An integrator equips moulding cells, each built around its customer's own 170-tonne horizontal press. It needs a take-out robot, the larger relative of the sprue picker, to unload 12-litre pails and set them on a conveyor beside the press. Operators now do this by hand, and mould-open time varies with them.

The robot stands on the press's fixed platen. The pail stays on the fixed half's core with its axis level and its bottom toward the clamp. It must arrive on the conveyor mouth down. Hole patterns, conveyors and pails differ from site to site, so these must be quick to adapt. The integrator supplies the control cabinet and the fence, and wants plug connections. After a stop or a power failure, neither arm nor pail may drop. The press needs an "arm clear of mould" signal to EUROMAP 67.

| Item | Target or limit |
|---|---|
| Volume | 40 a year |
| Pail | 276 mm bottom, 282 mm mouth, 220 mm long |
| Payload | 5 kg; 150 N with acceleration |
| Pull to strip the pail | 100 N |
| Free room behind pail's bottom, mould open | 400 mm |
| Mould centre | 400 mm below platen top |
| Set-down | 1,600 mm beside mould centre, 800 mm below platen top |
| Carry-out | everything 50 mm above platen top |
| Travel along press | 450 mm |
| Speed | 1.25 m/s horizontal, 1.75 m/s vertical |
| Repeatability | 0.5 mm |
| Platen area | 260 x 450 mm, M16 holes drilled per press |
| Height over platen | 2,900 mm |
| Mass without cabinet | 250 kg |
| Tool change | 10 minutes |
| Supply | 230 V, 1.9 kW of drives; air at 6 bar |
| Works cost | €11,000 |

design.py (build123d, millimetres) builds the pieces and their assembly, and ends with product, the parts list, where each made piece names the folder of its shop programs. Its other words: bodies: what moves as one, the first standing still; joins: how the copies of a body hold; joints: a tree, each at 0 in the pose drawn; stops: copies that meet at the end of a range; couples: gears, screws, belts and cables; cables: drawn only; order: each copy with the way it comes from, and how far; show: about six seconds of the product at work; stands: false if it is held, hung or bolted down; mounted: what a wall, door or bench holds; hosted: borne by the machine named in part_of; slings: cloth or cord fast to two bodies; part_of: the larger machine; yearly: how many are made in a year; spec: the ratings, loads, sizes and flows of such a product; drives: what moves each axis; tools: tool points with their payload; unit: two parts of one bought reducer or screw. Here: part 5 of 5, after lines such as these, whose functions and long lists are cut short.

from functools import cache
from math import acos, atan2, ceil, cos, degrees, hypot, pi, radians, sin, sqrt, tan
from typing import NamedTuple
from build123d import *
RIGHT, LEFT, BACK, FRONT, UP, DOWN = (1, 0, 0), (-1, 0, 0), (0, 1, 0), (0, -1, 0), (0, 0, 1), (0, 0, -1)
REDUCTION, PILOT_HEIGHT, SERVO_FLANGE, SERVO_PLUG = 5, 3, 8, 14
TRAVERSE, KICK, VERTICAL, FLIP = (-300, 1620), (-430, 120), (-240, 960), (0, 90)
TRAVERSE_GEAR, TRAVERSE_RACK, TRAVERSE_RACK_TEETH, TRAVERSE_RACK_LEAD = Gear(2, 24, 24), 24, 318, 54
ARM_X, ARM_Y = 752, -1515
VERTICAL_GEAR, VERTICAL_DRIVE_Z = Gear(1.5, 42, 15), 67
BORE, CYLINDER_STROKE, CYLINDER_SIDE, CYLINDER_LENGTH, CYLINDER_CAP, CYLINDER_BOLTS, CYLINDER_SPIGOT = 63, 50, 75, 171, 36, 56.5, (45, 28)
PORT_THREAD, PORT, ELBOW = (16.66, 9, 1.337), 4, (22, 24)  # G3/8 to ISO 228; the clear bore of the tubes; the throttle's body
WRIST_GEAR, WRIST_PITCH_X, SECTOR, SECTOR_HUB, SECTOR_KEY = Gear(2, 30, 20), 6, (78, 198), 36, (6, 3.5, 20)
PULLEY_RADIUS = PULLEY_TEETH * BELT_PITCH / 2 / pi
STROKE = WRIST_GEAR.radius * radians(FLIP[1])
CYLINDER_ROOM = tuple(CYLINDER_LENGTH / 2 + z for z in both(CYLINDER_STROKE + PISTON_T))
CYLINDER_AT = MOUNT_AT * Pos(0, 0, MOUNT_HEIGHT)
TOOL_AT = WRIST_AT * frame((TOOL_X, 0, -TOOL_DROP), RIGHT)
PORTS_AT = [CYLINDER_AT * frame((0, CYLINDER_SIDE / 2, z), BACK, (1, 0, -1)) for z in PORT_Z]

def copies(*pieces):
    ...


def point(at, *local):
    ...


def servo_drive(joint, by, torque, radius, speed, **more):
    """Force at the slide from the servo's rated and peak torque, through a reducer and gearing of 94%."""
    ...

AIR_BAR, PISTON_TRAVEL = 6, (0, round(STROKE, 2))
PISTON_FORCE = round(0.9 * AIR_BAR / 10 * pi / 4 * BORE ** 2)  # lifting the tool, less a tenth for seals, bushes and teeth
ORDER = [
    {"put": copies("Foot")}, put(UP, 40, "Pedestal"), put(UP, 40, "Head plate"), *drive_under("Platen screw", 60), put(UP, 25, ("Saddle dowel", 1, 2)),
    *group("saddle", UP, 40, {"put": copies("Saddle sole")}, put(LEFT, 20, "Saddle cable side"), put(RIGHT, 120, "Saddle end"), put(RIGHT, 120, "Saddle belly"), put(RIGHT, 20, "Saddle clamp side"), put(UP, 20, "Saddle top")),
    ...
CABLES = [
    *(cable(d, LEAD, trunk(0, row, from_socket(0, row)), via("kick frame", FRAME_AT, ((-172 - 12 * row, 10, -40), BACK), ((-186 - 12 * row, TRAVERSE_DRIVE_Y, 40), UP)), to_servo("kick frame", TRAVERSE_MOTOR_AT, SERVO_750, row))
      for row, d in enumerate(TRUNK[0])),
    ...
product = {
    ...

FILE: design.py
    "couples": [
        {"follows": "traverse pinion", "drive": "traverse", "ratio": -degrees(1 / TRAVERSE_GEAR.radius), "between": copies("Traverse pinion", "Traverse rack")},
        {"follows": "traverse rotor", "drive": "traverse pinion", "ratio": REDUCTION, "between": copies(("Reducer input", 1), ("Reducer output", 1)), "unit": True},
        {"follows": "pulley", "drive": "kick", "ratio": -degrees(1 / PULLEY_RADIUS), "between": copies("Pulley", "Clamp plate"), "belt": "Belt-1"},
        {"follows": "kick rotor", "drive": "pulley", "ratio": REDUCTION, "between": copies("Kick reducer input", "Kick reducer output"), "unit": True},
        {"follows": "idler", "drive": "pulley", "between": copies("Idler", "Pulley"), "belt": "Belt-1"},
        {"follows": "vertical pinion", "drive": "vertical", "ratio": -degrees(1 / VERTICAL_GEAR.radius), "between": copies("Vertical pinion", "Arm rack")},
        {"follows": "vertical rotor", "drive": "vertical pinion", "ratio": REDUCTION, "between": copies(("Reducer input", 2), ("Reducer output", 2)), "unit": True},
        {"follows": "wrist", "drive": "piston", "ratio": degrees(1 / WRIST_GEAR.radius), "between": copies("Sector", "Wrist rack")},
    ],
    "slings": [["Traverse chain-1", "base", "kick frame"], ["Kick chain-1", "kick frame", "kick carriage"], ["Arm chain-1", "kick carriage", "arm"]],
    "drives": [
        servo_drive("traverse", ("Traverse servo", "Traverse rotor"), 2.39, TRAVERSE_GEAR.radius, 1500),
        servo_drive("kick", ("Kick servo", "Kick rotor"), 1.27, PULLEY_RADIUS, 1500),
        servo_drive("vertical", ("Vertical servo", "Vertical rotor"), 2.39, VERTICAL_GEAR.radius, 1980, brake=True),
        {"joint": "piston", "by": copies("Flip cylinder", "Piston"), "rated": PISTON_FORCE, "peak": PISTON_FORCE, "speed": round(2 * STROKE)},  # 50 N m and 180 degrees a second at the wrist
    ],
    "tools": [{"on": "Tool plate-1", "at": point(TOOL_AT, 0, 0, 0), "payload_kg": 5}],
    "cables": CABLES,
    "order": ORDER,
    "show": [
        {"move": {"vertical": VERTICAL[1] - 20, "kick": -150}, "seconds": 0.7}, {"move": {"traverse": -ARM_Y}, "seconds": 1.3}, {"move": {"vertical": 180}, "seconds": 0.6},
        {"move": {"kick": -300}, "seconds": 0.3}, {"move": {"kick": -20}, "seconds": 0.4}, {"move": {"vertical": VERTICAL[1] - 20}, "seconds": 0.6},
        {"move": {"traverse": 0, "kick": 0}, "seconds": 1.3}, {"move": {"piston": PISTON_TRAVEL[1], "vertical": 0}, "seconds": 0.8}, {"move": {"piston": 0}, "seconds": 0.5},
    ],
    # The loads are the payload at peak acceleration, the pull that strips a pail, and the peak of the air cushion.
    "spec": {"grams": 197000, "volts": 230, "watts": 1900,
             "loads": [{"on": "Tool plate-1", "newtons": 150, "way": list(DOWN)}, {"on": "Tool plate-1", "newtons": 100, "way": list(LEFT)}, {"in": "Flip cylinder-1", "bar": 15}],
             "flows": [{"of": "air", "bar": AIR_BAR, "in": point(at, 0, ELBOW[1] - 2, ELBOW[1] / 2), "out": point(CYLINDER_AT, -BORE / 3, 0, z), "open": {"piston": round(STROKE / 2)}, "bore": PORT}
                       for at, z in zip(PORTS_AT, (CYLINDER_ROOM[0] + 10, CYLINDER_ROOM[1] - 10))]},
}
